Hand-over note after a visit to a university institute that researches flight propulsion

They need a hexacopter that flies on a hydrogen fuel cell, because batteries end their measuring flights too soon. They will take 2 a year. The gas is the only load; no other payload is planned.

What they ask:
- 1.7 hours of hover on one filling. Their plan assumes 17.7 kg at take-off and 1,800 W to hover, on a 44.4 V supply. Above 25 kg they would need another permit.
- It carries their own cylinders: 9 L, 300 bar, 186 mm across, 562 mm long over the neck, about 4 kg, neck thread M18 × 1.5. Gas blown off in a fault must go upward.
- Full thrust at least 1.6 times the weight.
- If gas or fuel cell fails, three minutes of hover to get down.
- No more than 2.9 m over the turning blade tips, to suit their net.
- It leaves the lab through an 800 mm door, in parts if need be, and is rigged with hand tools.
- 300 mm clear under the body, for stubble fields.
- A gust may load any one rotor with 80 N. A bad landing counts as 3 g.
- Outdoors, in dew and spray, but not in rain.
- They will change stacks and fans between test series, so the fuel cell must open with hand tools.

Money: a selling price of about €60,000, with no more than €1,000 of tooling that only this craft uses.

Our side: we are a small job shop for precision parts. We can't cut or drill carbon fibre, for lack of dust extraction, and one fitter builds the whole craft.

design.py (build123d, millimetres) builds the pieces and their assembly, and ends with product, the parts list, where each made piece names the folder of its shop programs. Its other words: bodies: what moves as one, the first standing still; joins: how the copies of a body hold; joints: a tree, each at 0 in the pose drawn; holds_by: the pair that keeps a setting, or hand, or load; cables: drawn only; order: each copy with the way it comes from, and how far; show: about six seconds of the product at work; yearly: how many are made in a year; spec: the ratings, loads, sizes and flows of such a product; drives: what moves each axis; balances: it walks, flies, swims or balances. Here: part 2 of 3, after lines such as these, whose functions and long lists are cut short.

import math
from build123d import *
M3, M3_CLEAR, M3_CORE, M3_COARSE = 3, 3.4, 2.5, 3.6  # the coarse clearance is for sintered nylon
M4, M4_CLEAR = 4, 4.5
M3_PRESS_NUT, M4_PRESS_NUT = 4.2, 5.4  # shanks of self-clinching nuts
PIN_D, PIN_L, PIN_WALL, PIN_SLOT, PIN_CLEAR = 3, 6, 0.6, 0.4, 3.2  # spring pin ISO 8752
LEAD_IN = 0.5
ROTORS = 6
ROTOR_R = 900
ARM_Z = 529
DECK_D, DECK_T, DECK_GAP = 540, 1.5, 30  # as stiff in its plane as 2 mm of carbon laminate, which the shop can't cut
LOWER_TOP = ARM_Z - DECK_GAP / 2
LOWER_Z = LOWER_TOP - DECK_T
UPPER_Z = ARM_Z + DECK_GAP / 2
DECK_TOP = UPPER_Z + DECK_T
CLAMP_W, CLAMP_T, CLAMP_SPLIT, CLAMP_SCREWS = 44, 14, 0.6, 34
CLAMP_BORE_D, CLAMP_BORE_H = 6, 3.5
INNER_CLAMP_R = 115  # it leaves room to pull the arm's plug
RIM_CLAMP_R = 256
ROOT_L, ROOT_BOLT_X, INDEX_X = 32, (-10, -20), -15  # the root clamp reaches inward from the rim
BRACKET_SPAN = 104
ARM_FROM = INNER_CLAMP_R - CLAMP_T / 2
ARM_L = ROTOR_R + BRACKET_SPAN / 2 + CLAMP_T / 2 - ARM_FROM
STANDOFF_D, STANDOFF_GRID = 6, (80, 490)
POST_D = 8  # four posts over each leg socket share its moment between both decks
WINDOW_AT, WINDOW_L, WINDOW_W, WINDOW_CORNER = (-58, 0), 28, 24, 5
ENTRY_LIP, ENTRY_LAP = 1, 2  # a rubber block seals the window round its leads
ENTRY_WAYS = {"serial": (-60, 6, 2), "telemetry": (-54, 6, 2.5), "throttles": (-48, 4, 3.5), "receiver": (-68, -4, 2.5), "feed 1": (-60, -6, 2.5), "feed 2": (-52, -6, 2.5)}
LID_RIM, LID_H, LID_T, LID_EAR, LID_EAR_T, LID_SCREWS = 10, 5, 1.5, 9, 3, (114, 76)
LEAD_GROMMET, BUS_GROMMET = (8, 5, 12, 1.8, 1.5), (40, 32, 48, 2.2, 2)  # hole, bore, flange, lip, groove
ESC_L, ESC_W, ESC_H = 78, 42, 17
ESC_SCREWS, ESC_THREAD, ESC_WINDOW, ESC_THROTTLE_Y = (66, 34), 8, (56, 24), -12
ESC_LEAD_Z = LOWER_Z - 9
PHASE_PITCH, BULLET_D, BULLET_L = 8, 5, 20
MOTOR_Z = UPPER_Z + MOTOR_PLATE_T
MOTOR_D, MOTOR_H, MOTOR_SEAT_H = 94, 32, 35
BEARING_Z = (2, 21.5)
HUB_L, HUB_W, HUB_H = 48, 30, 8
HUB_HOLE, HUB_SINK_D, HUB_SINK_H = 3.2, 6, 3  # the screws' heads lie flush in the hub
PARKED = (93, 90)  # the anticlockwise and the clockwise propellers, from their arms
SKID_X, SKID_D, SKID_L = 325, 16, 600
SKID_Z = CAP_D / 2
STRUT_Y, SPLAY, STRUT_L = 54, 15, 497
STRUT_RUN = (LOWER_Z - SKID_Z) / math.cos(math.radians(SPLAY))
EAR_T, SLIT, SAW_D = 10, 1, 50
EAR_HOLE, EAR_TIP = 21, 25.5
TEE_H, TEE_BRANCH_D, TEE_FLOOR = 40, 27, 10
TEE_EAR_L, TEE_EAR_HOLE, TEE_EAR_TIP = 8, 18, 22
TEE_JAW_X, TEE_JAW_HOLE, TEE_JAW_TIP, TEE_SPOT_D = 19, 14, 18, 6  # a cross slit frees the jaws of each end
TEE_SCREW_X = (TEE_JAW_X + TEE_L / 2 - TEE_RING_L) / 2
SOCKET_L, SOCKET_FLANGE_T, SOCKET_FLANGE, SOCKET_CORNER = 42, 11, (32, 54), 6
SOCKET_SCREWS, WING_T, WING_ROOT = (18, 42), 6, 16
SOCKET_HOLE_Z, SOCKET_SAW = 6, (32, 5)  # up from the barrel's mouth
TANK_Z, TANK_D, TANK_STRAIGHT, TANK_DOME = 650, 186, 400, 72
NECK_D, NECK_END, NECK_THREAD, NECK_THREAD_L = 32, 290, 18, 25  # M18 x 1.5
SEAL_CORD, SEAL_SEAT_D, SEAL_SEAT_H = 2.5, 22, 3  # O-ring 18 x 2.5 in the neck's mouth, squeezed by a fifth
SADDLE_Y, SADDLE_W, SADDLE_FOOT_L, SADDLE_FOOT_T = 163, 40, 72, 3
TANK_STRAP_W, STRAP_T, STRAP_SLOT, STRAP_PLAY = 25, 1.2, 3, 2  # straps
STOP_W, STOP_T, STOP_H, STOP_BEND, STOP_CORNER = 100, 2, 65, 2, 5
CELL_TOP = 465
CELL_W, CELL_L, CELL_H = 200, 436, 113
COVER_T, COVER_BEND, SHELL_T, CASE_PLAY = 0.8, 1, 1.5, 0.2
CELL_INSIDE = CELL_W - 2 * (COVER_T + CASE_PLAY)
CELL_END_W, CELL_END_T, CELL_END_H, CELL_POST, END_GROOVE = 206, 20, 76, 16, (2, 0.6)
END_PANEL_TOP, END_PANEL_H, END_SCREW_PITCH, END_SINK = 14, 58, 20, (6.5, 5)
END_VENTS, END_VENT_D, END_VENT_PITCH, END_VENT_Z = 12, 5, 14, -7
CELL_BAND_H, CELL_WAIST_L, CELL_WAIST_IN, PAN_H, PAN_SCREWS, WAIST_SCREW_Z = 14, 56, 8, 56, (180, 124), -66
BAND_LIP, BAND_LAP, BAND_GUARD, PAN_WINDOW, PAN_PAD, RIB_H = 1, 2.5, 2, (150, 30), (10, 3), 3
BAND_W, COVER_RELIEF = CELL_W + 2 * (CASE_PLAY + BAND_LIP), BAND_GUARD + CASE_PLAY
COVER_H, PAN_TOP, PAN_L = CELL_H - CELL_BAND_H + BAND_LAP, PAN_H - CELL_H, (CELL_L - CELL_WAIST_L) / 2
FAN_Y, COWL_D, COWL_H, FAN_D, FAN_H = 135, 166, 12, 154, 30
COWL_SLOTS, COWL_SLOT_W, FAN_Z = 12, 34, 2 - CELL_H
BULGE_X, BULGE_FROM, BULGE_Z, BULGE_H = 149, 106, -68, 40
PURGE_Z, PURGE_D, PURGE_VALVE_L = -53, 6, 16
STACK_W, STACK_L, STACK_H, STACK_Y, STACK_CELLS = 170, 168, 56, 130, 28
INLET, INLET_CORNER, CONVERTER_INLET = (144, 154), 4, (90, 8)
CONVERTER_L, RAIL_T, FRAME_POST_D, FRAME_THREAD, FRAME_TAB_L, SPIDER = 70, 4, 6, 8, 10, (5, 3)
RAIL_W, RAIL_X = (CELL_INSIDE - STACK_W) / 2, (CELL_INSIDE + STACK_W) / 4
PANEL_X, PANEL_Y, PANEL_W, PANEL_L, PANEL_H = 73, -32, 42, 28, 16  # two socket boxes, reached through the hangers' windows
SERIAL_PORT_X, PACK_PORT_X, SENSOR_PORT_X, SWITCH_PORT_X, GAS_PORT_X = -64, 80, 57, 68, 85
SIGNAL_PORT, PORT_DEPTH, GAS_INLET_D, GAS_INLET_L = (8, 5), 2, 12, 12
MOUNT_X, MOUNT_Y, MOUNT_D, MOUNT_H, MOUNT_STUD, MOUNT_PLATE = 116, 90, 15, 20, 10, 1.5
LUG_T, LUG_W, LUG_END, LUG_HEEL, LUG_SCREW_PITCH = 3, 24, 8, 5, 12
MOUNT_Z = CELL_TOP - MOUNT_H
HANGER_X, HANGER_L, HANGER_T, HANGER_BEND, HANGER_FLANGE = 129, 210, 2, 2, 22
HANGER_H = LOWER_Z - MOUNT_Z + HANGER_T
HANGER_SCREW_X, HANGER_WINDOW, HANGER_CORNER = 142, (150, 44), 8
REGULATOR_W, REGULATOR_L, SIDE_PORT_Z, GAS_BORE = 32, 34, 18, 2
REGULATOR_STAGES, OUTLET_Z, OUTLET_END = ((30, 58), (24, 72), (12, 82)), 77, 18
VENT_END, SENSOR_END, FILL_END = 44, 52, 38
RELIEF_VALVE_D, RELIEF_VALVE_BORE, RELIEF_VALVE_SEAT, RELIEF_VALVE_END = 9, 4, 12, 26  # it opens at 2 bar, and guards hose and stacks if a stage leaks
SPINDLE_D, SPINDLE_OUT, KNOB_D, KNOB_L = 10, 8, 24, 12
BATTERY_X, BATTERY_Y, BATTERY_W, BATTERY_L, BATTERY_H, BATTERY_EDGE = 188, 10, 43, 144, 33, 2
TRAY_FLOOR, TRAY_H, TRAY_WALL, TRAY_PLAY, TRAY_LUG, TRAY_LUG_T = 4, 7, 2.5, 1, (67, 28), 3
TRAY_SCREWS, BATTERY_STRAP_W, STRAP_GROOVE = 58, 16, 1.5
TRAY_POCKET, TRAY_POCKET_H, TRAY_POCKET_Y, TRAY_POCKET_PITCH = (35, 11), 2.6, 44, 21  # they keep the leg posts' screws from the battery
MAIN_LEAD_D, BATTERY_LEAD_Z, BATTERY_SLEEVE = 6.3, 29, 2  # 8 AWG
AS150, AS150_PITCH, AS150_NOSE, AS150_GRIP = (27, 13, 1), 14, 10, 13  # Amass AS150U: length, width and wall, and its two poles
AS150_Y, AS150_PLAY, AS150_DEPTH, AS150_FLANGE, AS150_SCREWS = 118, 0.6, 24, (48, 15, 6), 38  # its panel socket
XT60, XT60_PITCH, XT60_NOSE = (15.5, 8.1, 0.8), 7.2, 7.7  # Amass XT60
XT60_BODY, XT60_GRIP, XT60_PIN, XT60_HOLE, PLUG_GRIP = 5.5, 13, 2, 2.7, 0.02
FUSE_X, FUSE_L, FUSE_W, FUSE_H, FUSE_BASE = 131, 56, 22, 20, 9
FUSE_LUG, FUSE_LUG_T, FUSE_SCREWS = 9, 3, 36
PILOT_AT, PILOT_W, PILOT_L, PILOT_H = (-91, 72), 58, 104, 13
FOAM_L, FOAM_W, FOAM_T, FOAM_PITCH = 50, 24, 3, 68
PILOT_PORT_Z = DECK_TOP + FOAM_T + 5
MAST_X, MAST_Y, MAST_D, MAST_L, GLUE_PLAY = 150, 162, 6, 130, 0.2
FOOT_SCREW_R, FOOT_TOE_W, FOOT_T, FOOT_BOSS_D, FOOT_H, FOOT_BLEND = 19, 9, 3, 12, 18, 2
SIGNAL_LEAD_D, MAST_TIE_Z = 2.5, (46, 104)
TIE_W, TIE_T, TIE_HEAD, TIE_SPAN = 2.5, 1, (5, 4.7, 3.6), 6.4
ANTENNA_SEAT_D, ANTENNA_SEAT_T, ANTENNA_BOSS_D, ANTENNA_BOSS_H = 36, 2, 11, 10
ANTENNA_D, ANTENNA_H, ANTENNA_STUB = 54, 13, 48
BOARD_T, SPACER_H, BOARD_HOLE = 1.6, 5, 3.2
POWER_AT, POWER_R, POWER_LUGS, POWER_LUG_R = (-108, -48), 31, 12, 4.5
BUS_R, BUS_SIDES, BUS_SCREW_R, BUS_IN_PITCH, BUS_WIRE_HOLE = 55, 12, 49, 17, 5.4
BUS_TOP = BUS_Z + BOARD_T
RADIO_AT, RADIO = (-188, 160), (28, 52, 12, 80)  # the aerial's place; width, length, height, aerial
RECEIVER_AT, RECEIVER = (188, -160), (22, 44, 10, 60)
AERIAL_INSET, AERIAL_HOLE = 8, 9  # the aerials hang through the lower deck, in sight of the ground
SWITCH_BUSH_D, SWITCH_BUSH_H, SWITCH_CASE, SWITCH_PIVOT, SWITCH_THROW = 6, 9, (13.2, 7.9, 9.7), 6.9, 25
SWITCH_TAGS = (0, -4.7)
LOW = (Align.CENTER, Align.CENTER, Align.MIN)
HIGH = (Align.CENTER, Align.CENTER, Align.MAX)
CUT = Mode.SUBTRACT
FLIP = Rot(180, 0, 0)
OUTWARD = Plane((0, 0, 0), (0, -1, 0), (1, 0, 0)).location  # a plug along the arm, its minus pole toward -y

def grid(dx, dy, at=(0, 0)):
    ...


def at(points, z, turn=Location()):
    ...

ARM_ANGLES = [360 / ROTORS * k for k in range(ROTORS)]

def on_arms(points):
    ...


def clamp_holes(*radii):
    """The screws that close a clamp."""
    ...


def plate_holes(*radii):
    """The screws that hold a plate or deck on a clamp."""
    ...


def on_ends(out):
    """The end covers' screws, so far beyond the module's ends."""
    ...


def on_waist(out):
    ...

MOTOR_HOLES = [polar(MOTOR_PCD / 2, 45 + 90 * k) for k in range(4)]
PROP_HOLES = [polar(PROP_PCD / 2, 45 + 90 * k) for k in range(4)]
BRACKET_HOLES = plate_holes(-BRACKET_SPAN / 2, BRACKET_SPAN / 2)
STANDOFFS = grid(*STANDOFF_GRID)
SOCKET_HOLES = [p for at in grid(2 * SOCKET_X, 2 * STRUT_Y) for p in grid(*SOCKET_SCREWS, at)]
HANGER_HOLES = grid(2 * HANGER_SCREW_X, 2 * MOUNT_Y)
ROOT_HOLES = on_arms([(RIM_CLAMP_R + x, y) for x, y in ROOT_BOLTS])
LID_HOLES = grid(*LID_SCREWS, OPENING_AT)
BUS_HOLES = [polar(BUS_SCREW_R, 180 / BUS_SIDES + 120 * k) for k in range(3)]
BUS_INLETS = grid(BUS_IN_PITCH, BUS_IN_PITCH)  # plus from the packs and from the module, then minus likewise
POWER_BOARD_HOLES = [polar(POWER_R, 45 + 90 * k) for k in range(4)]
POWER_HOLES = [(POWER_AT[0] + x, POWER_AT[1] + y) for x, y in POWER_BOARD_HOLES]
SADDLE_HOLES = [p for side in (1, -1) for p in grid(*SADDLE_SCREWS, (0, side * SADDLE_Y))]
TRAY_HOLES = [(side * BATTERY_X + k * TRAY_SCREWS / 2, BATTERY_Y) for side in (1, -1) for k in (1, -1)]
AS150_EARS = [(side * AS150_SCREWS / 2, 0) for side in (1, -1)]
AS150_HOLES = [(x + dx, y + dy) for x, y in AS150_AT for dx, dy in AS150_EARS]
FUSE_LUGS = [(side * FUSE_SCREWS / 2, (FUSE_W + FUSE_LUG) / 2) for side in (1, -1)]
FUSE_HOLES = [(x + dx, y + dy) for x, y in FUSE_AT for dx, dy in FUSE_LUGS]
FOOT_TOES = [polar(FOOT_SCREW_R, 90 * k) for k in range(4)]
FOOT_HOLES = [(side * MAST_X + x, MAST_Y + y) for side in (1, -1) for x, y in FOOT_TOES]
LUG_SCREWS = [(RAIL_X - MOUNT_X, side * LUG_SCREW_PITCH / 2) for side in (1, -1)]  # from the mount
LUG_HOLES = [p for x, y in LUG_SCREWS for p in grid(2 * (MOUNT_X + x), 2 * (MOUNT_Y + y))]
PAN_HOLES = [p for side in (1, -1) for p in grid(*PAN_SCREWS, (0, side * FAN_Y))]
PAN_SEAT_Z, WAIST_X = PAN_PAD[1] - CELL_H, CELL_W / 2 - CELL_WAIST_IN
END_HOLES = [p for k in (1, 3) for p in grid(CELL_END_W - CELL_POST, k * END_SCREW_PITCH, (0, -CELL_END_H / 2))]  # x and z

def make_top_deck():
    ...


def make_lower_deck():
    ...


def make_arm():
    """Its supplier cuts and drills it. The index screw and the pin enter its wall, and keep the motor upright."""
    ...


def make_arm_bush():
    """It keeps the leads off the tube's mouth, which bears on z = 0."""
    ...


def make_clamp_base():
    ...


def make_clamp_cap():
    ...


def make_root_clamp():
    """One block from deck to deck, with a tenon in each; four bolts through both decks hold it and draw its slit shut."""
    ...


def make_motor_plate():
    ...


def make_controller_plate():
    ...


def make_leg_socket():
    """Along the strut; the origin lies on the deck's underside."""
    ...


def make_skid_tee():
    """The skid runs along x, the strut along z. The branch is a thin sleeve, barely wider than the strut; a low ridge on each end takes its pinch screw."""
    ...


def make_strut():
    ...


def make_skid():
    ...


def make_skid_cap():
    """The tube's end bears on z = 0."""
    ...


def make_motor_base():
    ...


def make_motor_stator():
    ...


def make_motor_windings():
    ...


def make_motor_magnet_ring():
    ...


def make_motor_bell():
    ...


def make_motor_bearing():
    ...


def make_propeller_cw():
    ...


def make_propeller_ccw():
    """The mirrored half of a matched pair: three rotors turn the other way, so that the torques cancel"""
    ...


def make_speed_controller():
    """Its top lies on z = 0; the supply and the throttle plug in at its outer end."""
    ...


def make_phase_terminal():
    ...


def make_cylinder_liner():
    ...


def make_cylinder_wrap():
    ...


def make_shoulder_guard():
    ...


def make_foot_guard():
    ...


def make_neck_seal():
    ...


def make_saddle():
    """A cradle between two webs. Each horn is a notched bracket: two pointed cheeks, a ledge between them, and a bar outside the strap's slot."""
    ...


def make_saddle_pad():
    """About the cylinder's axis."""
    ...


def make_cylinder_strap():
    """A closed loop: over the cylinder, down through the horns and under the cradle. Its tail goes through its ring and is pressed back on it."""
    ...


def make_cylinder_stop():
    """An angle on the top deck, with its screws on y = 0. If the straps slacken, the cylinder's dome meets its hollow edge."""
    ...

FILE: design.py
def make_regulator():
    """Its stem, M18 x 1.5, seats on z = 0. The burst disc and the outlet's relief valve blow up, toward +y; the sensor and the outlet point down."""
    with BuildPart() as regulator:
        Box(REGULATOR_W, REGULATOR_W, REGULATOR_L, align=LOW)  # it takes a 32 mm spanner
        chamfer(regulator.edges().filter_by(Axis.Z), 3)
        Cylinder(NECK_THREAD / 2, NECK_THREAD_L, align=HIGH)
        chamfer(regulator.edges().group_by(Axis.Z)[0], 1)
        for d, end in REGULATOR_STAGES:
            Cylinder(d / 2, end, align=LOW)
        for z, turn, steps in ((SIDE_PORT_Z, (-90, 0, 0), ((12, 22), (8, VENT_END))), (SIDE_PORT_Z, (90, 0, 0), ((15, SENSOR_END - 6), (8, SENSOR_END))),
                               (SIDE_PORT_Z, (0, 90, 0), ((13, 22), (8, FILL_END))), (OUTLET_Z, (90, 0, 0), ((9, OUTLET_END),)),
                               (OUTLET_Z, (-90, 0, 0), ((RELIEF_VALVE_D, RELIEF_VALVE_END),))):
            with Locations(Location((0, 0, z), turn)):
                for d, end in steps:
                    Cylinder(d / 2, end, align=LOW)
        with Locations(Location((0, VENT_END, SIDE_PORT_Z), (-90, 0, 0))):
            Cylinder(3, VENT_END - REGULATOR_W / 2, align=HIGH, mode=CUT)
        with Locations(Location((0, RELIEF_VALVE_SEAT, OUTLET_Z), (-90, 0, 0))):
            Cylinder(RELIEF_VALVE_BORE / 2, RELIEF_VALVE_END, align=LOW, mode=CUT)
        with Locations((0, 0, OUTLET_Z)):
            Cylinder(GAS_BORE / 2, OUTLET_Z + NECK_THREAD_L, align=HIGH, mode=CUT)
            with Locations(Location((0, GAS_BORE, 0), (90, 0, 0))):
                Cylinder(GAS_BORE, OUTLET_END + GAS_BORE, align=LOW, mode=CUT)  # push-in outlet for 6 x 4 hose
        with Locations(Location((-REGULATOR_W / 2, 0, SIDE_PORT_Z), (0, -90, 0))):
            Cylinder(SPINDLE_D / 2 + 0.05, SPINDLE_D, align=HIGH, mode=CUT)  # hand valve, ahead of the first stage
    return regulator.part


def make_regulator_knob():
    """The regulator's side lies on z = 0."""
    with BuildPart() as knob:
        with BuildSketch(Plane.XY.offset(SPINDLE_OUT)):
            Circle(KNOB_D / 2)
            with PolarLocations(KNOB_D / 2 + 1, 6):
                Circle(3, mode=CUT)
        extrude(amount=KNOB_L)
        with Locations((0, 0, SPINDLE_OUT)):
            Cylinder(SPINDLE_D / 2, SPINDLE_OUT + SPINDLE_D - 0.05, align=HIGH)
    return knob.part


def make_fuel_cell_frame():
    """Two rails carry the stacks, the converter, the valves and the sockets; posts under them carry the fans and take the enclosure's screws"""
    mouth, under = keyed_outline(*AS150), -COVER_T - RAIL_T
    with BuildPart() as frame:
        with Locations(*at([(RAIL_X, 0), (-RAIL_X, 0)], -COVER_T)):
            Box(RAIL_W, CELL_L, RAIL_T, align=HIGH)
        chamfer(frame.edges().filter_by(Axis.Y).group_by(Axis.Z)[-1].filter_by(lambda e: abs(e.center().X) > RAIL_X), COVER_BEND)
        with Locations((0, 0, under)):
            with GridLocations(2 * RAIL_X, 2 * MOUNT_Y, 2, 2):
                Box(RAIL_W, LUG_W, FRAME_THREAD - RAIL_T, align=HIGH)
            with GridLocations(CELL_INSIDE - FRAME_THREAD, CELL_L - FRAME_THREAD, 2, 2):
                Box(FRAME_THREAD, FRAME_THREAD, CELL_END_H + under, align=HIGH)
            with Locations(*PAN_HOLES):
                Cylinder(FRAME_POST_D / 2, under - PAN_SEAT_Z, align=HIGH)
            with GridLocations(STACK_W / 2 + WAIST_X - SHELL_T, 0, 2, 1):
                Box(WAIST_X - SHELL_T - STACK_W / 2, FRAME_TAB_L, under - WAIST_SCREW_Z + FRAME_TAB_L / 2, align=HIGH)
            with Locations((RAIL_X, FAN_Y), (RAIL_X, -FAN_Y)):
                Box(RAIL_W, PURGE_VALVE_L, STACK_H - RAIL_T, align=HIGH)  # purge valves
        with BuildSketch(Plane.XY.offset(FAN_Z + FAN_H)):
            with GridLocations(0, 2 * FAN_Y, 1, 2):
                for side in (1, -1):
                    Rectangle(math.hypot(*PAN_SCREWS), SPIDER[0], rotation=side * math.degrees(math.atan2(*PAN_SCREWS[::-1])))
        extrude(amount=SPIDER[1])
        with Locations(*[Location((CELL_INSIDE / 2, side * FAN_Y, PURGE_Z), (0, 90, 0)) for side in (1, -1)]):
            Hole(GAS_BORE, RAIL_W / 2)
        with Locations(*at(LUG_HOLES, -COVER_T), *at(PAN_HOLES, PAN_SEAT_Z, FLIP), *on_ends(0), *on_waist(-SHELL_T)):
            Cylinder(M3 / 2, FRAME_THREAD, align=HIGH, mode=CUT)
        with Locations(*at([(PANEL_X, PANEL_Y), (-PANEL_X, PANEL_Y)], -COVER_T)):
            Box(PANEL_W, PANEL_L, PANEL_H + COVER_T, align=LOW)
        with Locations(*[Location((x, PANEL_Y + PANEL_L / 2, PANEL_H / 2), (90, 0, 0)) for x in (PACK_PORT_X, -PACK_PORT_X, SERIAL_PORT_X)]):
            Box(*SIGNAL_PORT, 2 * PORT_DEPTH, mode=CUT)  # the packs' data, the serial line
        front = Location((0, PANEL_Y - PANEL_L / 2, PANEL_H / 2), (90, 0, 0))
        extrude(front * Pos(-PANEL_X, 0) * mouth, amount=-AS150_NOSE - LEAD_IN, mode=CUT)  # output, AS150U
        with Locations(front):
            with Locations((SENSOR_PORT_X, 0), (SWITCH_PORT_X, 0)):
                Box(*SIGNAL_PORT, 2 * PORT_DEPTH, mode=CUT)
            with Locations((GAS_PORT_X, 0)):
                Cylinder(GAS_INLET_D / 2, GAS_INLET_L / 2, align=LOW)  # push-in gas inlet for 6 x 4 hose
                Cylinder(4.5, GAS_INLET_L, align=LOW)
                Cylinder(2, 2 * GAS_INLET_L, mode=CUT)
    return frame.part


def make_fuel_cell_stack():
    with BuildPart() as stack:
        Box(STACK_W, STACK_L, STACK_H, align=HIGH)
        with GridLocations(0, (STACK_L - 14) / STACK_CELLS, 1, STACK_CELLS):
            Box(STACK_W - 30, 2, STACK_H, align=HIGH, mode=CUT)  # open cathodes
    return stack.part


def make_fuel_cell_fan():
    """Motor and impeller; the pan's shroud is its duct."""
    with BuildPart() as fan:
        Cylinder(FAN_D / 6, FAN_H, align=LOW)
        with PolarLocations(FAN_D / 3 - 3, 7):
            with Locations((0, 0, FAN_H / 2)):
                Box(FAN_D / 3 + 2, 26, 1.5, rotation=(40, 0, 0))
    return fan.part


def make_fuel_cell_converter():
    with BuildPart() as converter:
        Box(STACK_W, CONVERTER_L, 20, align=HIGH)
        with GridLocations((STACK_W - 2) / 14, 0, 15, 1):
            Box(2, CONVERTER_L, STACK_H, align=HIGH)  # cooling fins
    return converter.part


def cover_openings():
    """Air for the stacks and the converter, windows for the socket boxes, and the lugs' screws"""
    with BuildSketch() as openings:
        with GridLocations(0, 2 * STACK_Y, 1, 2):
            RectangleRounded(*INLET, INLET_CORNER)  # the cover lies on the stack's rim only, and leaves every cathode open
        with GridLocations(0, STACK_Y + (CONVERTER_L - STACK_L) / 2, 1, 2):
            SlotOverall(*CONVERTER_INLET)
        with Locations((PANEL_X, PANEL_Y), (-PANEL_X, PANEL_Y)):
            RectangleRounded(PANEL_W + 2 * LEAD_IN, PANEL_L + 2 * LEAD_IN, LEAD_IN)
        with Locations((GAS_PORT_X, PANEL_Y - PANEL_L / 2)):
            RectangleRounded(GAS_INLET_D + 2 * LEAD_IN, 2 * (GAS_INLET_L + LEAD_IN), LEAD_IN)
        with Locations(*LUG_HOLES):
            Circle(M3_CLEAR / 2)
    return openings.sketch


def make_module_cover():
    openings = cover_openings()
    with BuildPart() as cover:
        for inset, mode in ((0, Mode.ADD), (COVER_T, CUT)):
            with BuildSketch(Plane.XZ) as section:
                with Locations((0, -COVER_H)):
                    Rectangle(CELL_W - 2 * inset, COVER_H - inset, align=(Align.CENTER, Align.MIN))
                fillet(section.vertices().group_by(Axis.Y)[-1], COVER_BEND + COVER_T - inset)
            extrude(amount=CELL_L / 2, both=True, mode=mode)
        extrude(openings, amount=-COVER_T, mode=CUT)
        with Locations((0, 0, PAN_TOP + CASE_PLAY)):
            Box(2 * CELL_W, CELL_WAIST_L + 2 * COVER_RELIEF, PAN_H, align=HIGH, mode=CUT)
        with Locations(*[(0, side * CELL_L / 2, -CELL_END_H) for side in (1, -1)]):
            Box(2 * CELL_W, 2 * COVER_RELIEF, PAN_H, align=HIGH, mode=CUT)
        with Locations(*[Location((CELL_W / 2, side * FAN_Y, PURGE_Z), (0, 90, 0)) for side in (1, -1)]):
            Hole(PURGE_D / 2, COVER_T)
    return cover.part


def make_fan_pan():
    """The fan draws on its stack through it, and on the converter through its window. The cover's edges lie in the grooves of its band, between two guards."""
    middle, groove = CELL_WAIST_L / 2 + PAN_L / 2, COVER_T + 2 * CASE_PLAY
    with BuildPart() as pan:
        with Locations((0, middle, -CELL_H)):
            Box(CELL_INSIDE, PAN_L, PAN_H, align=LOW)
            Box(BAND_W, PAN_L, CELL_BAND_H, align=LOW)
            with GridLocations(0, PAN_L - BAND_GUARD, 1, 2):
                Box(BAND_W, BAND_GUARD, PAN_H, align=LOW)
            with Locations((0, 0, SHELL_T)):
                Box(CELL_INSIDE - 2 * SHELL_T, PAN_L - 2 * SHELL_T, PAN_H, align=LOW, mode=CUT)
        with Locations((0, middle, -COVER_H - CASE_PLAY)):
            with GridLocations(CELL_INSIDE + groove, 0, 2, 1):
                Box(groove, PAN_L - 2 * BAND_GUARD, CELL_BAND_H, align=LOW, mode=CUT)
        with Locations((0, CELL_WAIST_L / 2, PAN_TOP)):
            Box(CELL_INSIDE, STACK_Y - (STACK_L + CELL_WAIST_L) / 2, SHELL_T, align=(Align.CENTER, Align.MIN, Align.MAX))  # the converter's air passes over this ledge
        with BuildSketch(Plane.XZ.offset(-CELL_WAIST_L / 2)):
            with Locations((0, PAN_TOP - PAN_H / 2)):
                RectangleRounded(*PAN_WINDOW, RIB_H)
        extrude(amount=-SHELL_T, mode=CUT)
        with Locations(*[(side * CELL_INSIDE / 2, CELL_L / 2, -CELL_END_H - CASE_PLAY) for side in (1, -1)]):
            Box(2 * (FRAME_THREAD + CASE_PLAY), 2 * (FRAME_THREAD + CASE_PLAY), PAN_H, align=LOW, mode=CUT)  # for the frame's corner posts
        with Locations((0, FAN_Y, -CELL_H)):
            Cylinder(COWL_D / 2, COWL_H, align=HIGH)
            Cylinder(FAN_D / 2 + SHELL_T, FAN_H, align=LOW)  # shroud
            with GridLocations(*PAN_SCREWS, 2, 2):
                Cylinder(PAN_PAD[0] / 2, PAN_PAD[1], align=LOW)
                Hole(M3_COARSE / 2, PAN_PAD[1])
            with Locations((0, 0, SHELL_T - COWL_H)):
                Cylinder(FAN_D / 2, COWL_H + FAN_H, align=LOW, mode=CUT)
                with PolarLocations(COWL_D / 2, COWL_SLOTS):
                    Box(COWL_D - FAN_D + 2 * RIB_H, COWL_SLOT_W, COWL_H - 2 * SHELL_T, align=LOW, mode=CUT)  # the air leaves round the cowl
                with PolarLocations(0, COWL_SLOTS // 2, 180 / COWL_SLOTS, 180):
                    Box(FAN_D + SHELL_T, SHELL_T, RIB_H, align=LOW)
    return pan.part


def make_converter_pan():
    """The waist between the two fan pans."""
    length = CELL_WAIST_L - 2 * CASE_PLAY
    with BuildPart() as pan:
        with Locations((0, 0, PAN_TOP)):
            Box(2 * WAIST_X, length, PAN_H, align=HIGH)
            Box(BAND_W, length, SHELL_T, align=HIGH)
            Box(2 * (WAIST_X - SHELL_T), length, PAN_H - SHELL_T, align=HIGH, mode=CUT)
        with Locations((0, 0, SHELL_T - CELL_H)):
            with GridLocations(0, length - SHELL_T, 1, 2):
                Box(2 * WAIST_X, SHELL_T, RIB_H, align=LOW)
        with Locations(*on_waist(0)):
            Hole(M3_COARSE / 2, SHELL_T)
    return pan.part


def make_end_cover():
    """A framed panel between two posts; its back lies on y = 0. The vents along its top let stray gas out."""
    hollow, front = CELL_END_T - 2 * SHELL_T, Plane.XZ.offset(-CELL_END_T)
    with BuildPart() as cover:
        Box(CELL_END_W, CELL_END_T, CELL_END_H, align=(Align.CENTER, Align.MIN, Align.MAX))
        with BuildSketch(Plane.XZ):
            with Locations((0, -CELL_END_H / 2)):
                Rectangle(CELL_INSIDE, CELL_END_H - 2 * SHELL_T)
                with GridLocations(3 * END_VENT_PITCH, 0, 3, 1):
                    Rectangle(SHELL_T, CELL_END_H, mode=CUT)  # ribs
            with Locations(*END_HOLES):
                Circle(PAN_PAD[0] / 2, mode=CUT)
        extrude(amount=-hollow, mode=CUT)
        with BuildSketch(front):
            with Locations((0, -END_PANEL_TOP - END_PANEL_H / 2)):
                Rectangle(CELL_END_W - 2 * CELL_POST, END_PANEL_H)
        extrude(amount=SHELL_T, mode=CUT)
        with BuildSketch(front):
            with Locations((0, END_VENT_Z)):
                with GridLocations(END_VENT_PITCH, 0, END_VENTS, 1):
                    Circle(END_VENT_D / 2)
        extrude(amount=CELL_END_T, mode=CUT)
        with Locations(*[Location((x, CELL_END_T, z), (-90, 0, 0)) for x, z in END_HOLES]):
            CounterBoreHole(M3_COARSE / 2, END_SINK[0] / 2, END_SINK[1], CELL_END_T)
        with GridLocations(CELL_END_W - 2 * CELL_POST, 0, 2, 1):
            Box(END_GROOVE[0], 2 * CELL_END_T, END_GROOVE[1], align=HIGH, mode=CUT)
    return cover.part


def make_purge_hood():
    """Its back lies on x = 0, over a purge valve's outlet. Gas and water leave by the slot in its flat end, into the rotors' air."""
    inside = BULGE_H - 2 * SHELL_T
    with BuildPart() as hood:
        with BuildSketch() as outline:
            with Locations((BULGE_X - (COWL_D + CELL_W) / 2, 0)):
                Circle(COWL_D / 2)
            with Locations((0, BULGE_FROM - FAN_Y)):
                Rectangle(COWL_D, COWL_D, align=Align.MIN, mode=Mode.INTERSECT)
        extrude(amount=BULGE_H / 2, both=True)
        with BuildSketch():
            offset(outline.sketch, -SHELL_T, mode=Mode.ADD)
        extrude(amount=inside / 2, both=True, mode=CUT)
        Box(4 * SHELL_T, 2 * PURGE_D, inside, mode=CUT)
        with Locations((SHELL_T + PURGE_D / 2, BULGE_FROM - FAN_Y)):
            Box(PURGE_D, 4 * SHELL_T, inside, mode=CUT)
    return hood.part


def make_module_lug():
    """The mount's stud passes its origin"""
    with BuildPart() as lug:
        with BuildSketch():
            with Locations((LUG_END, 0)):
                RectangleRounded(LUG_END + MOUNT_X - RAIL_X + LUG_HEEL, LUG_W, LUG_T, align=(Align.MAX, Align.CENTER))
            Circle(M4_CLEAR / 2, mode=CUT)
            with Locations(*LUG_SCREWS):
                Circle(M3_CLEAR / 2, mode=CUT)
        extrude(amount=LUG_T)
    return lug.part


def make_module_hanger():
    """The web stands on x = 0, the deck lies on z = 0."""
    half, reach = HANGER_T / 2, HANGER_FLANGE
    with BuildPart() as hanger:
        with BuildSketch(Plane.XZ) as section:
            Polygon((reach, 0), (-half, 0), (-half, HANGER_T - HANGER_H), (-reach, HANGER_T - HANGER_H), (-reach, -HANGER_H), (half, -HANGER_H), (half, -HANGER_T), (reach, -HANGER_T), align=None)
            corners = [v for v in section.vertices() if abs(v.X) < HANGER_T]
            inner = [(v.X, v.Y) for v in corners if -HANGER_H + half < v.Y < -half]
            fillet([v for v in corners if (v.X, v.Y) not in inner], HANGER_BEND + HANGER_T)
            fillet([v for v in section.vertices() if any(math.dist((v.X, v.Y), p) < 0.01 for p in inner)], HANGER_BEND)
        extrude(amount=HANGER_L / 2, both=True)
        fillet([e for e in hanger.edges().filter_by(Axis.Z) if abs(e.center().X) > reach - 1], HANGER_CORNER)
        with BuildSketch(Plane.YZ):
            with Locations((0, -HANGER_H / 2)):
                RectangleRounded(*HANGER_WINDOW, HANGER_CORNER)
        extrude(amount=HANGER_T, both=True, mode=CUT)
        with Locations(*[(x - HANGER_X, side * MOUNT_Y) for x in (MOUNT_X, HANGER_SCREW_X) for side in (1, -1)]):
            Hole(M4_CLEAR / 2, HANGER_H)
    return hanger.part


def make_mount_plate():
    with BuildPart() as plate:
        Cylinder(MOUNT_D / 2 - 0.3, MOUNT_PLATE, align=LOW)
        Cylinder(M4 / 2, MOUNT_STUD, align=HIGH)
        chamfer(plate.faces().sort_by(Axis.Z)[0].edges(), 0.48)
    return plate.part


def make_mount_rubber():
    with BuildPart() as rubber:
        with Locations((0, 0, MOUNT_H / 2)):
            Cylinder(MOUNT_D / 2, MOUNT_H - 2 * MOUNT_PLATE)
    return rubber.part


# ======== On the deck


def make_battery():
    with BuildPart() as battery:
        Box(BATTERY_W, BATTERY_L, BATTERY_H, align=LOW)
        fillet(battery.edges().filter_by(Axis.Y), BATTERY_EDGE)
        with Locations(*[Location((k * AS150_PITCH / 2, BATTERY_L / 2, BATTERY_LEAD_Z), (-90, 0, 0)) for k in (1, -1)]):
            Cylinder(MAIN_LEAD_D / 2 + 0.3, BATTERY_SLEEVE, align=LOW)  # sleeves of the two leads
    return battery.part


def make_battery_tray():
    width, length = BATTERY_W + TRAY_PLAY, BATTERY_L + TRAY_PLAY
    with BuildPart() as tray:
        with BuildSketch():
            RectangleRounded(width + 2 * TRAY_WALL, length + 2 * TRAY_WALL, TRAY_WALL)
        extrude(amount=TRAY_H)
        with BuildSketch():
            RectangleRounded(*TRAY_LUG, 5)
        extrude(amount=TRAY_LUG_T)
        with Locations((0, 0, TRAY_FLOOR)):
            Box(width, length, TRAY_H, align=LOW, mode=CUT)
        Box(BATTERY_W + 2 * STRAP_SLOT, BATTERY_STRAP_W + STRAP_PLAY, STRAP_GROOVE, align=LOW, mode=CUT)
        with GridLocations(BATTERY_W + STRAP_SLOT, 0, 2, 1):
            Box(STRAP_SLOT, BATTERY_STRAP_W + STRAP_PLAY, TRAY_H, align=LOW, mode=CUT)
        with BuildSketch():
            with GridLocations(0, 2 * TRAY_POCKET_Y, 1, 2):
                with GridLocations(0, TRAY_POCKET_PITCH, 1, 3):
                    RectangleRounded(*TRAY_POCKET, 3)
        extrude(amount=TRAY_POCKET_H, mode=CUT)
        with GridLocations(TRAY_SCREWS, 0, 2, 1):
            Hole(M3_COARSE / 2, TRAY_LUG_T)
    return tray.part


def make_battery_strap():
    height = TRAY_FLOOR + BATTERY_H - STRAP_GROOVE
    with BuildPart() as strap:
        with BuildSketch(Plane.XZ):
            with Locations((0, STRAP_GROOVE + height / 2)):
                RectangleRounded(BATTERY_W + 2 * STRAP_T, height + 2 * STRAP_T, STRAP_T)
                Rectangle(BATTERY_W, height, mode=CUT)
        extrude(amount=BATTERY_STRAP_W / 2, both=True)
    return strap.part


def keyed_outline(length, width, inset=0):
    """Two cut corners at the minus pole key a plug."""
    with BuildSketch() as outline:
        Rectangle(length - 2 * inset, width - 2 * inset)
        chamfer(outline.vertices().group_by(Axis.X)[-1], width / 4 - inset / 2)
    return outline.sketch


def plug_body(length, width, height):
    outline = keyed_outline(length, width)
    with BuildPart() as body:
        extrude(outline, amount=height)
        with Locations(*[(-1, side * width / 2, height * k / 4) for side in (1, -1) for k in (1, 2, 3)]):
            Box(0.6 * length, 0.6, 1.5, mode=CUT)  # finger grips
    return body.part


def nosed_plug(length, width, wall, nose, grip):
    """It seats on z = 0; its nose shields the live contacts."""
    body, outline = plug_body(length, width, grip), keyed_outline(length, width, wall - PLUG_GRIP)
    with BuildPart() as plug:
        extrude(outline, amount=-nose)
        chamfer(plug.faces().sort_by(Axis.Z)[0].edges(), LEAD_IN)
        add(body)
    return plug.part


def make_battery_socket():
    """Its flange lies under the top deck, on z = 0."""
    body, mouth = keyed_outline(*AS150[:2]), keyed_outline(*AS150)
    with BuildPart() as socket:
        extrude(Plane.XY.offset(DECK_T) * body, amount=-DECK_T - AS150_DEPTH)
        with BuildSketch():
            RectangleRounded(*AS150_FLANGE[:2], 4)
        extrude(amount=-AS150_FLANGE[2])
        extrude(Plane.XY.offset(DECK_T) * mouth, amount=-AS150_NOSE - LEAD_IN, mode=CUT)
        with Locations(*AS150_EARS):
            Hole(M3 / 2, AS150_FLANGE[2])
    return socket.part


def make_battery_plug():
    return nosed_plug(*AS150, AS150_NOSE, AS150_GRIP)


def make_module_plug():
    return nosed_plug(*AS150, AS150_NOSE, AS150_GRIP)


def make_controller_plug():
    return nosed_plug(*XT60, XT60_NOSE, XT60_GRIP)


def make_arm_socket():
    """XT60PW-F: its shoulder lies on z = 0, and its two pins turn toward +y, into the board."""
    body, nose = keyed_outline(*XT60[:2]), keyed_outline(*XT60[:2], XT60[2] - PLUG_GRIP)
    with BuildPart() as socket:
        extrude(nose, amount=XT60_NOSE)
        chamfer(socket.faces().sort_by(Axis.Z)[-1].edges(), LEAD_IN)
        extrude(body, amount=-XT60_BODY)
        with GridLocations(XT60_PITCH, 0, 2, 1):
            Cylinder(XT60_PIN / 2, XT60_NOSE, align=HIGH)
            with Locations(Location((0, -XT60_PIN, -XT60_NOSE), (-90, 0, 0))):
                Cylinder(XT60_HOLE / 2 - 0.05, XT60_PIN + XT60[1] / 2 + BOARD_T + 1, align=LOW)
    return socket.part


def make_arm_plug():
    """Its shroud goes over the socket's nose, and seats on z = 0."""
    body, mouth = plug_body(*XT60[:2], XT60_NOSE + XT60_GRIP), keyed_outline(*XT60)
    with BuildPart() as plug:
        add(body)
        extrude(mouth, amount=XT60_NOSE + LEAD_IN, mode=CUT)
    return plug.part


def make_fuse_holder():
    """It hangs from z = 0; the cover comes off downward."""
    with BuildPart() as holder:
        with BuildSketch():
            RectangleRounded(FUSE_L, FUSE_W, 3)
        extrude(amount=-FUSE_H)
        chamfer(holder.faces().sort_by(Axis.Z)[0].edges(), 2)
        with BuildSketch(Plane.XY.offset(-FUSE_BASE)):
            Rectangle(FUSE_L, FUSE_W)
            RectangleRounded(FUSE_L - 1, FUSE_W - 1, 2.5, mode=CUT)
        extrude(amount=-0.6, mode=CUT)  # seam of the cover
        with BuildSketch():
            with Locations(*[(x, FUSE_W / 2) for x, y in FUSE_LUGS]):
                SlotCenterToCenter(FUSE_LUG, FUSE_LUG, rotation=90)
        extrude(amount=-FUSE_LUG_T)
        with Locations(*FUSE_LUGS):
            Hole(M3_CLEAR / 2, FUSE_LUG_T)
    return holder.part


def make_flight_controller():
    with BuildPart() as case:
        with BuildSketch():
            RectangleRounded(PILOT_W, PILOT_L, 4)
        extrude(amount=PILOT_H)
        chamfer(case.faces().sort_by(Axis.Z)[-1].edges(), 1)
        with BuildSketch(Plane.XY.offset(PILOT_H)):
            RectangleRounded(34, 34, 3)
        extrude(amount=2, taper=20)  # cover of the inertial sensors
        with Locations((0, 0, PILOT_PORT_Z - DECK_TOP - FOAM_T)):
            with GridLocations(PILOT_W, 16, 2, 6):
                Box(3, 11, 4.5, mode=CUT)  # JST GH sockets
            with GridLocations(16, PILOT_L, 3, 2):
                Box(11, 3, 4.5, mode=CUT)
    return case.part


def make_damping_pad():
    with BuildPart() as pad:
        with BuildSketch():
            RectangleRounded(FOAM_L, FOAM_W, 3)
        extrude(amount=FOAM_T)
    return pad.part


def make_mast_foot():
    with BuildPart() as foot:
        with BuildSketch() as cross:
            with PolarLocations(0, 2, 0, 180):
                SlotCenterToCenter(2 * FOOT_SCREW_R, FOOT_TOE_W)
            fillet([v for v in cross.vertices() if math.hypot(v.X, v.Y) < FOOT_TOE_W], 8)
        extrude(amount=FOOT_T)
        Cylinder(FOOT_BOSS_D / 2, FOOT_H, align=LOW)
        fillet([e for e in foot.edges().filter_by(GeomType.CIRCLE).group_by(Axis.Z)[1] if e.is_closed], FOOT_BLEND)
        with Locations((0, 0, FOOT_H)):
            CounterSinkHole((MAST_D + GLUE_PLAY) / 2, (MAST_D + GLUE_PLAY) / 2 + LEAD_IN, FOOT_H - FOOT_T, 90)
        with Locations(*FOOT_TOES):
            Hole(M3_CLEAR / 2, FOOT_T)
    return foot.part


def make_mast():
    with BuildPart() as mast:
        Cylinder(MAST_D / 2, MAST_L, align=LOW)
    return mast.part


def make_antenna_seat():
    """The mast's end bears on z = 0."""
    with BuildPart() as seat:
        Cylinder(ANTENNA_SEAT_D / 2, ANTENNA_SEAT_T, align=LOW)
        Cylinder(ANTENNA_BOSS_D / 2, ANTENNA_BOSS_H, align=HIGH)
        chamfer(seat.faces().sort_by(Axis.Z)[0].edges(), LEAD_IN)
        with Locations(Location((0, 0, -ANTENNA_BOSS_H), (180, 0, 0))):
            CounterSinkHole((MAST_D + GLUE_PLAY) / 2, (MAST_D + GLUE_PLAY) / 2 + LEAD_IN, ANTENNA_BOSS_H, 90)
    return seat.part


def make_antenna():
    with BuildPart() as antenna:
        Cylinder(ANTENNA_D / 2, ANTENNA_H - 1, align=LOW)
        fillet(antenna.edges().group_by(Axis.Z)[-1], 5)
        chamfer(antenna.edges().group_by(Axis.Z)[0], 2)
        Cylinder(ANTENNA_D / 3, ANTENNA_H, align=LOW)
        with Locations(Location((0, 0, ANTENNA_H / 2 - 1), (90, 0, 0))):
            Cylinder(3, ANTENNA_STUB, align=LOW)  # strain relief
    return antenna.part


def radio(width, length, height, aerial):
    """The aerial hangs from the origin; the lead leaves the far end, toward +x."""
    with BuildPart() as unit:
        with BuildSketch():
            with Locations((length / 2 - AERIAL_INSET, 0)):
                RectangleRounded(length, width, 3)
        extrude(amount=height)
        chamfer(unit.faces().sort_by(Axis.Z)[-1].edges(), 1)
        Cone(2.5, 3.5, aerial, align=HIGH)
    return unit.part


def make_telemetry_radio():
    return radio(*RADIO)


def make_control_receiver():
    return radio(*RECEIVER)

def make_distribution_board():
    with BuildPart() as board:
        with BuildSketch():
            RegularPolygon(BUS_R, BUS_SIDES, major_radius=False, rotation=180 / BUS_SIDES)  # a flat for each socket
            with Locations(*BUS_HOLES):
                Circle(BOARD_HOLE / 2, mode=CUT)
            with Locations(*BUS_INLETS):
                Circle(BUS_WIRE_HOLE / 2, mode=CUT)
            with Locations(*on_arms([(BUS_R - XT60_NOSE, side * XT60_PITCH / 2) for side in (1, -1)])):
                Circle(XT60_HOLE / 2, mode=CUT)
        extrude(amount=BOARD_T)
    return board.part


def power_board_outline():
    with BuildSketch() as outline:
        Circle(POWER_R)
        with PolarLocations(POWER_R, POWER_LUGS, 180 / POWER_LUGS):
            Circle(POWER_LUG_R)
        fillet([v for v in outline.vertices() if abs(math.hypot(v.X, v.Y) - POWER_R) < 0.01 and abs(v.Y) > 0.01], 1.5)
    return outline.sketch


def make_power_board():
    with BuildPart() as board:
        extrude(power_board_outline(), amount=BOARD_T)
        with Locations(*POWER_BOARD_HOLES):
            Hole(BOARD_HOLE / 2, BOARD_T)
    return board.part


def make_switch_body():
    with BuildPart() as switch:
        Box(*SWITCH_CASE, align=HIGH)
        Cylinder(SWITCH_BUSH_D / 2, SWITCH_BUSH_H, align=LOW)
        with Locations((0, 0, SWITCH_PIVOT - 2.4)):
            Cylinder(2.21, SWITCH_BUSH_H, align=LOW, mode=CUT)
        with Locations(*[(x, 0, -SWITCH_CASE[2]) for x in SWITCH_TAGS]):
            Box(0.8, 2, 4.2, align=HIGH)
    return switch.part


def make_switch_lever():
    with BuildPart() as lever:
        with Locations(Location((0, 0, SWITCH_PIVOT), (0, -SWITCH_THROW / 2, 0))):
            Sphere(2.16)
            Cone(0.9, 1.1, 8, align=LOW)
            with Locations((0, 0, 3)):
                Cylinder(1.5, 3.5, align=LOW)  # this sleeve is pulled up before the lever will move
    return lever.part


def make_switch_nut():
    """ISO 4035 M6 x 0.75"""
    with BuildPart() as nut:
        with BuildSketch():
            RegularPolygon(5, 6, major_radius=False)
            Circle(SWITCH_BUSH_D / 2, mode=CUT)
        extrude(amount=3)
    return nut.part


# ======== Small standard parts


def make_cap_screw(d, length):
    """ISO 4762"""
    head, key = {3: (5.5, 2.5), 4: (7, 3)}[d]
    with BuildPart() as screw:
        Cylinder(head / 2, d, align=LOW)
        chamfer(screw.edges().group_by(Axis.Z)[-1], d / 12)
        Cylinder(d / 2, length, align=HIGH)
        chamfer(screw.edges().group_by(Axis.Z)[0], 0.12 * d)
        with BuildSketch(Plane.XY.offset(d)):
            RegularPolygon(key / 2, 6, major_radius=False)
        extrude(amount=-0.55 * d, mode=CUT)
    return screw.part


def make_button_screw(d, length):
    """ISO 7380"""
    head, height, key = {3: (5.7, 1.65, 2), 4: (7.6, 2.2, 2.5)}[d]
    rim, top, point = (head / 2, 0.15 * height), (0.65 * key, height), 0.12 * d
    with BuildPart() as screw:
        with BuildSketch(Plane.XZ):
            with BuildLine():
                Polyline(top, (0, height), (0, -length), (d / 2 - point, -length), (d / 2, point - length), (d / 2, 0), (head / 2, 0), rim)
                RadiusArc(rim, top, -d)
            make_face()
        revolve(axis=Axis.Z)
        with BuildSketch(Plane.XY.offset(height)):
            RegularPolygon(key / 2, 6, major_radius=False)
        extrude(amount=-key / 2, mode=CUT)
    return screw.part


def make_press_nut(d):
    body, height, shank = {3: (6.3, 1.5, M3_PRESS_NUT), 4: (7.9, 2, M4_PRESS_NUT)}[d]
    with BuildPart() as nut:
        Cylinder(body / 2, height, align=LOW)
        Cylinder(shank / 2, 0.9, align=HIGH)
        Hole(d / 2, height)
    return nut.part


def make_lock_nut():
    """ISO 10511 M4"""
    with BuildPart() as nut:
        with BuildSketch():
            RegularPolygon(3.5, 6, major_radius=False)
        extrude(amount=3)
        Cylinder(3.2, 5, align=LOW)
        Hole(M4 / 2, 5)
    return nut.part


def make_spring_pin():
    """As driven in; free, it is 3.3 to 3.5 across."""
    with BuildPart() as pin:
        Cylinder(PIN_D / 2, PIN_L, align=LOW)
        chamfer(pin.edges().filter_by(GeomType.CIRCLE), PIN_WALL / 2)
        Hole(PIN_D / 2 - PIN_WALL, PIN_L)
        Box(PIN_SLOT, PIN_D, PIN_L, align=(Align.CENTER, Align.MAX, Align.MIN), mode=CUT)
    return pin.part


def sleeve(d, bore, length):
    with BuildPart() as piece:
        Cylinder(d / 2, length, align=LOW)
        Hole(bore / 2, length)
    return piece.part


def make_standoff():
    return sleeve(STANDOFF_D, M3, DECK_GAP)


def make_leg_post():
    return sleeve(POST_D, M4, DECK_GAP)


def make_board_spacer():
    return sleeve(STANDOFF_D, BOARD_HOLE, SPACER_H)


def grommet(hole, bore, flange, lip, groove):
    """The deck lies from z = 0 down."""
    with BuildPart() as ring:
        with Locations((0, 0, lip / 2), (0, 0, -groove - lip / 2)):
            Cylinder(flange / 2, lip)
        fillet(ring.edges().filter_by(GeomType.CIRCLE), 0.4 * lip)
        Cylinder(hole / 2, groove, align=HIGH)
        Hole(bore / 2, groove + lip)
    return ring.part


def make_lead_grommet():
    """Its lead's crimped contacts pass it, and then go into their plug."""
    return grommet(*LEAD_GROMMET)


def make_bus_grommet():
    """The module's plug passes its bore."""
    return grommet(*BUS_GROMMET)


def make_cable_entry():
    """Slit from each way to its edge, so that leads with plugs on can be laid in; the slits are shut"""
    with BuildPart() as entry:
        with BuildSketch(Plane.XY.offset(-ENTRY_LIP), Plane.XY.offset(DECK_T)):
            RectangleRounded(WINDOW_L + 2 * ENTRY_LAP, WINDOW_W + 2 * ENTRY_LAP, WINDOW_CORNER + ENTRY_LAP)
        extrude(amount=ENTRY_LIP)
        with BuildSketch():
            RectangleRounded(WINDOW_L, WINDOW_W, WINDOW_CORNER)
        extrude(amount=DECK_T)
        for x, y, d in ENTRY_WAYS.values():
            with Locations((x - WINDOW_AT[0], y - WINDOW_AT[1])):
                Hole(d / 2, DECK_T + ENTRY_LIP)
    return entry.part


def make_mast_tie():
    """Round the mast, along z, and the lead at its -y side."""
    with BuildPart() as tie:
        with BuildSketch():
            with Locations((0, -SIGNAL_LEAD_D / 2)):
                SlotCenterToCenter(SIGNAL_LEAD_D, MAST_D + 2 * TIE_T, rotation=90)
                SlotCenterToCenter(SIGNAL_LEAD_D, MAST_D, rotation=90, mode=CUT)
        extrude(amount=TIE_W / 2, both=True)
        with Locations(Location((0, MAST_D / 2 + TIE_T / 2, 0), (-90, 0, 0))):
            Box(*TIE_HEAD, align=LOW)
    return tie.part


def deck_tie(d):
    """Over a lead along x, and through two holes of the deck, whose face is z = 0."""
    with BuildPart() as tie:
        with BuildSketch(Plane.YZ):
            with Locations((0, (d - DECK_T) / 2)):
                RectangleRounded(TIE_SPAN + 2 * TIE_T, d + DECK_T + 2 * TIE_T, TIE_T)
                Rectangle(TIE_SPAN, d + DECK_T, mode=CUT)
        extrude(amount=TIE_W / 2, both=True)
        with Locations(Location((0, TIE_SPAN / 2, d + TIE_T / 2), (0, 0, 90))):
            Box(*TIE_HEAD, align=(Align.MIN, Align.CENTER, Align.CENTER))
    return tie.part


def make_loom_tie():
    return deck_tie(SIGNAL_LEAD_D)


def make_lead_tie():
    return deck_tie(MAIN_LEAD_D)


# ======== Places

SIDES = [Rot(0, 0, 0), Rot(0, 0, 180)]
ARMS = [Rot(0, 0, angle) for angle in ARM_ANGLES]
TIPS = [arm * Pos(ROTOR_R, 0) for arm in ARMS]
MOTORS = [tip * Pos(0, 0, MOTOR_Z) * Rot(0, 0, 180) for tip in TIPS]
BELLS = [tip * Pos(0, 0, MOTOR_Z) * Rot(0, 0, PARKED[k % 2]) for k, tip in enumerate(TIPS)]
PROPS = [bell * Pos(0, 0, MOTOR_SEAT_H) for bell in BELLS]
CLAMP_RADII = (INNER_CLAMP_R, ROTOR_R - BRACKET_SPAN / 2, ROTOR_R + BRACKET_SPAN / 2)
XT60_Z = BUS_TOP + XT60[1] / 2
BUS_OUTLETS = [arm * Pos(BUS_R, 0, XT60_Z) * OUTWARD for arm in ARMS]
LEGS = [side * Pos(SKID_X, y, SKID_Z) * Rot(0, -SPLAY, 0) for side in SIDES for y in (STRUT_Y, -STRUT_Y)]
TEES = [leg * Rot(0, 0, -90) for leg in LEGS]
SOCKETS = [leg * Pos(0, 0, STRUT_RUN) for leg in LEGS]
MASTS = [Pos(side * MAST_X, MAST_Y) for side in (1, -1)]
TRAYS = [Pos(side * BATTERY_X, BATTERY_Y, DECK_TOP) for side in (1, -1)]
SADDLES = [side * Pos(0, SADDLE_Y) for side in SIDES]
MOUNTS = [side * Pos(MOUNT_X, y, MOUNT_Z) for side in SIDES for y in (MOUNT_Y, -MOUNT_Y)]
CELL = Pos(0, 0, CELL_TOP)
TANK = Pos(0, 0, TANK_Z)
NECK = TANK * Location((0, -NECK_END, 0), (90, 0, 0))
PORT_Z, PANEL_FRONT, PANEL_BACK = CELL_TOP + PANEL_H / 2, PANEL_Y - PANEL_L / 2, PANEL_Y + PANEL_L / 2


def copies(piece, places):
    return [place * piece for place in places]


def tied(ties, z, turn=Location()):
    return [Pos(x, y, z) * Rot(0, 0, heading) * turn for x, y, heading in ties]


EACH_ARM, EACH_LEG, BOTH = range(1, ROTORS + 1), range(1, 5), (1, 2)
CLAMP_SCREW, PLATE_SCREW, M4_SCREW, LEG_SCREW = "Clamp screw, thread lock", "Plate screw, thread lock", "Mounting screw, thread lock", "Leg screw, thread lock"
PINCH_SCREW, BOARD_SCREW, HUB_SCREW, INDEX_SCREW = "Pinch screw, thread lock", "Board screw, thread lock", "Hub screw, thread lock", "Index screw, thread lock"
LUG_SCREW, END_SCREW = "Lug screw, thread lock", "End screw, thread lock"


def at_tips(what, points, z, turn=Location()):
    return {f"{what} {n}": [tip * p for p in at(points, z, turn)] for n, tip in zip(EACH_ARM, TIPS)}


# The places of each screw, by what it holds. Tightening: M3 0.9 N m, but 0.2 on nylon; M4 1.6 N m.
# The root bolts take 2.4 N m: four of them hold 2.4 kN by friction on each deck, where a gust of 80 N at the rotor brings 1.6 kN.
SCREWS = {
    CLAMP_SCREW: {**at_tips("bracket", clamp_holes(-BRACKET_SPAN / 2, BRACKET_SPAN / 2), LOWER_TOP + CLAMP_BORE_H, FLIP),
                  "inner clamps": at(on_arms(clamp_holes(INNER_CLAMP_R)), LOWER_TOP + CLAMP_BORE_H, FLIP)},
    PLATE_SCREW: {"top deck": at(STANDOFFS, DECK_TOP + STOP_T), "standoffs": at(STANDOFFS, LOWER_Z, FLIP),
                  "inner caps": at(on_arms(plate_holes(INNER_CLAMP_R)), DECK_TOP), "inner bases": at(on_arms(plate_holes(INNER_CLAMP_R)), LOWER_Z, FLIP),
                  **at_tips("motor plate", BRACKET_HOLES, MOTOR_Z), **at_tips("controller plate", BRACKET_HOLES, LOWER_Z, FLIP), **at_tips("controller", grid(*ESC_SCREWS), LOWER_TOP),
                  "saddles": at(SADDLE_HOLES, DECK_TOP + SADDLE_FOOT_T), "mast feet": at(FOOT_HOLES, DECK_TOP + FOOT_T), "trays": at(TRAY_HOLES, DECK_TOP + TRAY_LUG_T),
                  "battery sockets": at(AS150_HOLES, DECK_TOP), "fuse holders": at(FUSE_HOLES, LOWER_Z - FUSE_LUG_T, FLIP), "lid": at(LID_HOLES, DECK_TOP + LID_EAR_T),
                  "fan pans": at(PAN_HOLES, CELL_TOP - CELL_H, FLIP), **{f"waist {n}": [CELL * place] for n, place in zip(BOTH, on_waist(0))}},
    LUG_SCREW: {"lugs": at(LUG_HOLES, CELL_TOP + LUG_T)},
    END_SCREW: {f"end {n}": [CELL * place for place in on_ends(CELL_END_T - END_SINK[1])[(n - 1) * len(END_HOLES):n * len(END_HOLES)]] for n in BOTH},
    M4_SCREW: {**at_tips("motor", MOTOR_HOLES, UPPER_Z, FLIP), "top deck": at(SOCKET_HOLES, DECK_TOP), "hangers": at(HANGER_HOLES, LOWER_Z - HANGER_T, FLIP)},
    LEG_SCREW: {"sockets": at(SOCKET_HOLES, LOWER_Z - WING_T, FLIP)},
    PINCH_SCREW: {**{f"socket {n}": [socket * Location((EAR_HOLE, EAR_T / 2, SOCKET_HOLE_Z - SOCKET_L), (-90, 0, 0))] for n, socket in zip(EACH_LEG, SOCKETS)},
                  **{f"branch {n}": [tee * Location((EAR_T / 2, TEE_EAR_HOLE, TEE_H - TEE_EAR_L / 2), (0, 90, 0))] for n, tee in zip(EACH_LEG, TEES)},
                  **{f"jaws {n}": [tee * Location((side * TEE_SCREW_X, EAR_T / 2, TEE_JAW_HOLE), (-90, 0, 0)) for side in (1, -1)] for n, tee in zip(EACH_LEG, TEES)}},
    BOARD_SCREW: {"distribution board": at(BUS_HOLES, BUS_TOP), "power board": at(POWER_HOLES, DECK_TOP + SPACER_H + BOARD_T)},
    HUB_SCREW: {f"hub {n}": [prop * p for p in at(PROP_HOLES, HUB_H - HUB_SINK_H)] for n, prop in zip(EACH_ARM, PROPS)},
    INDEX_SCREW: {f"arm {n}": [arm * Location((RIM_CLAMP_R + INDEX_X, -CLAMP_W / 2, ARM_Z), (90, 0, 0))] for n, arm in zip(EACH_ARM, ARMS)},
}


def places_of(screw):
    return [place for places in SCREWS[screw].values() for place in places]


if __name__ == "__main__":
    assembly = Compound(children=[
        Pos(0, 0, LOWER_Z) * make_lower_deck(),  # Lower deck-1
        Pos(0, 0, UPPER_Z) * make_top_deck(),  # Top deck-1
        *copies(make_arm(), [arm * Pos(ARM_FROM, 0, ARM_Z) for arm in ARMS]),  # Arm
        *copies(make_arm_bush(), [arm * Location((r, 0, ARM_Z), (0, turn, 0)) for r, turn in ((ARM_FROM, -90), (ARM_FROM + ARM_L, 90)) for arm in ARMS]),  # Arm bush
        *copies(make_clamp_base(), [arm * Pos(r, 0, LOWER_TOP) for r in CLAMP_RADII for arm in ARMS]),  # Clamp base
        *copies(make_clamp_cap(), [arm * Pos(r, 0, UPPER_Z) * FLIP for r in CLAMP_RADII for arm in ARMS]),  # Clamp cap
        *copies(make_root_clamp(), [arm * Pos(RIM_CLAMP_R, 0, LOWER_TOP) for arm in ARMS]),  # Root clamp
        *copies(make_button_screw(M4, 40), at(ROOT_HOLES, DECK_TOP)),  # Root bolt
        *copies(make_lock_nut(), at(ROOT_HOLES, LOWER_Z, FLIP)),  # Root nut
        *copies(make_spring_pin(), [arm * Pos(CLAMP_RADII[-1], 0, LOWER_TOP) for arm in ARMS]),  # Spring pin
        *copies(make_standoff(), at(STANDOFFS, LOWER_TOP)),  # Standoff
        *copies(make_leg_post(), at(SOCKET_HOLES, LOWER_TOP)),  # Leg post
        *copies(make_motor_plate(), [tip * Pos(0, 0, UPPER_Z) for tip in TIPS]),  # Motor plate
        *copies(make_controller_plate(), [tip * Pos(0, 0, LOWER_Z) for tip in TIPS]),  # Controller plate
        *copies(make_speed_controller(), [tip * Pos(0, 0, LOWER_Z) for tip in TIPS]),  # Speed controller
        *copies(make_phase_terminal(), [tip * Location((-ESC_L / 2, k * PHASE_PITCH, ESC_LEAD_Z), (0, -90, 0)) for tip in TIPS for k in (-1, 0, 1)]),  # Phase terminal
        *copies(make_controller_plug(), [tip * Pos(ESC_L / 2, 0, ESC_LEAD_Z) * OUTWARD for tip in TIPS]),  # Controller plug
        *copies(make_motor_base(), MOTORS),  # Motor base
        *copies(make_motor_stator(), MOTORS),  # Motor stator
        *copies(make_motor_windings(), MOTORS),  # Motor windings
        *copies(make_motor_bearing(), [motor * Pos(0, 0, z) for z in BEARING_Z for motor in MOTORS]),  # Motor bearing
        *copies(make_motor_magnet_ring(), BELLS),  # Motor magnet ring
        *copies(make_motor_bell(), BELLS),  # Motor bell
        *copies(make_propeller_ccw(), PROPS[::2]),  # Propeller CCW
        *copies(make_propeller_cw(), PROPS[1::2]),  # Propeller CW
        *copies(make_leg_socket(), SOCKETS),  # Leg socket
        *copies(make_strut(), [leg * Pos(0, 0, TEE_FLOOR) for leg in LEGS]),  # Strut
        *copies(make_skid_tee(), TEES),  # Skid tee
        *copies(make_skid(), [side * Location((SKID_X, SKID_L / 2, SKID_Z), (90, 0, 0)) for side in SIDES]),  # Skid
        *copies(make_skid_cap(), [Location((x, y, SKID_Z), (math.copysign(90, -y), 0, 0)) for x, y in grid(2 * SKID_X, SKID_L)]),  # Skid cap
        *copies(make_saddle(), [saddle * Pos(0, 0, DECK_TOP) for saddle in SADDLES]),  # Saddle
        *copies(make_saddle_pad(), [saddle * TANK for saddle in SADDLES]),  # Saddle pad
        *copies(make_cylinder_strap(), [TANK * Pos(0, side * SADDLE_Y) for side in (1, -1)]),  # Cylinder strap
        *copies(make_cylinder_stop(), [side * Pos(0, STANDOFF_GRID[1] / 2, DECK_TOP) for side in SIDES]),  # Cylinder stop
        TANK * make_cylinder_wrap(),  # Cylinder wrap-1
        TANK * make_cylinder_liner(),  # Cylinder liner-1
        TANK * Pos(0, -TANK_STRAIGHT / 2) * Rot(0, 0, 180) * make_shoulder_guard(),  # Shoulder guard-1
        TANK * Pos(0, TANK_STRAIGHT / 2) * make_foot_guard(),  # Foot guard-1
        NECK * Pos(0, 0, SEAL_CORD / 2 - SEAL_SEAT_H + LEAD_IN / 2) * make_neck_seal(),  # Neck seal-1
        NECK * make_regulator(),  # Regulator-1
        NECK * Location((-REGULATOR_W / 2, 0, SIDE_PORT_Z), (0, -90, 0)) * make_regulator_knob(),  # Regulator knob-1
        CELL * make_fuel_cell_frame(),  # Fuel cell frame-1
        *copies(make_fuel_cell_stack(), [CELL * Pos(0, side * STACK_Y, -COVER_T) for side in (1, -1)]),  # Fuel cell stack
        *copies(make_fuel_cell_fan(), [CELL * Pos(0, side * FAN_Y, FAN_Z) for side in (1, -1)]),  # Fuel cell fan
        CELL * Pos(0, 0, -COVER_T) * make_fuel_cell_converter(),  # Fuel cell converter-1
        CELL * make_module_cover(),  # Module cover-1
        *copies(make_fan_pan(), [CELL * side for side in SIDES]),  # Fan pan
        CELL * make_converter_pan(),  # Converter pan-1
        *copies(make_end_cover(), [CELL * side * Pos(0, CELL_L / 2) for side in SIDES]),  # End cover
        *copies(make_purge_hood(), [CELL * Pos(CELL_W / 2, 0, BULGE_Z) * turn * Pos(0, FAN_Y) for turn in (Location(), FLIP)]),  # Purge hood
        *copies(make_module_lug(), [mount * Pos(0, 0, MOUNT_H) for mount in MOUNTS]),  # Module lug
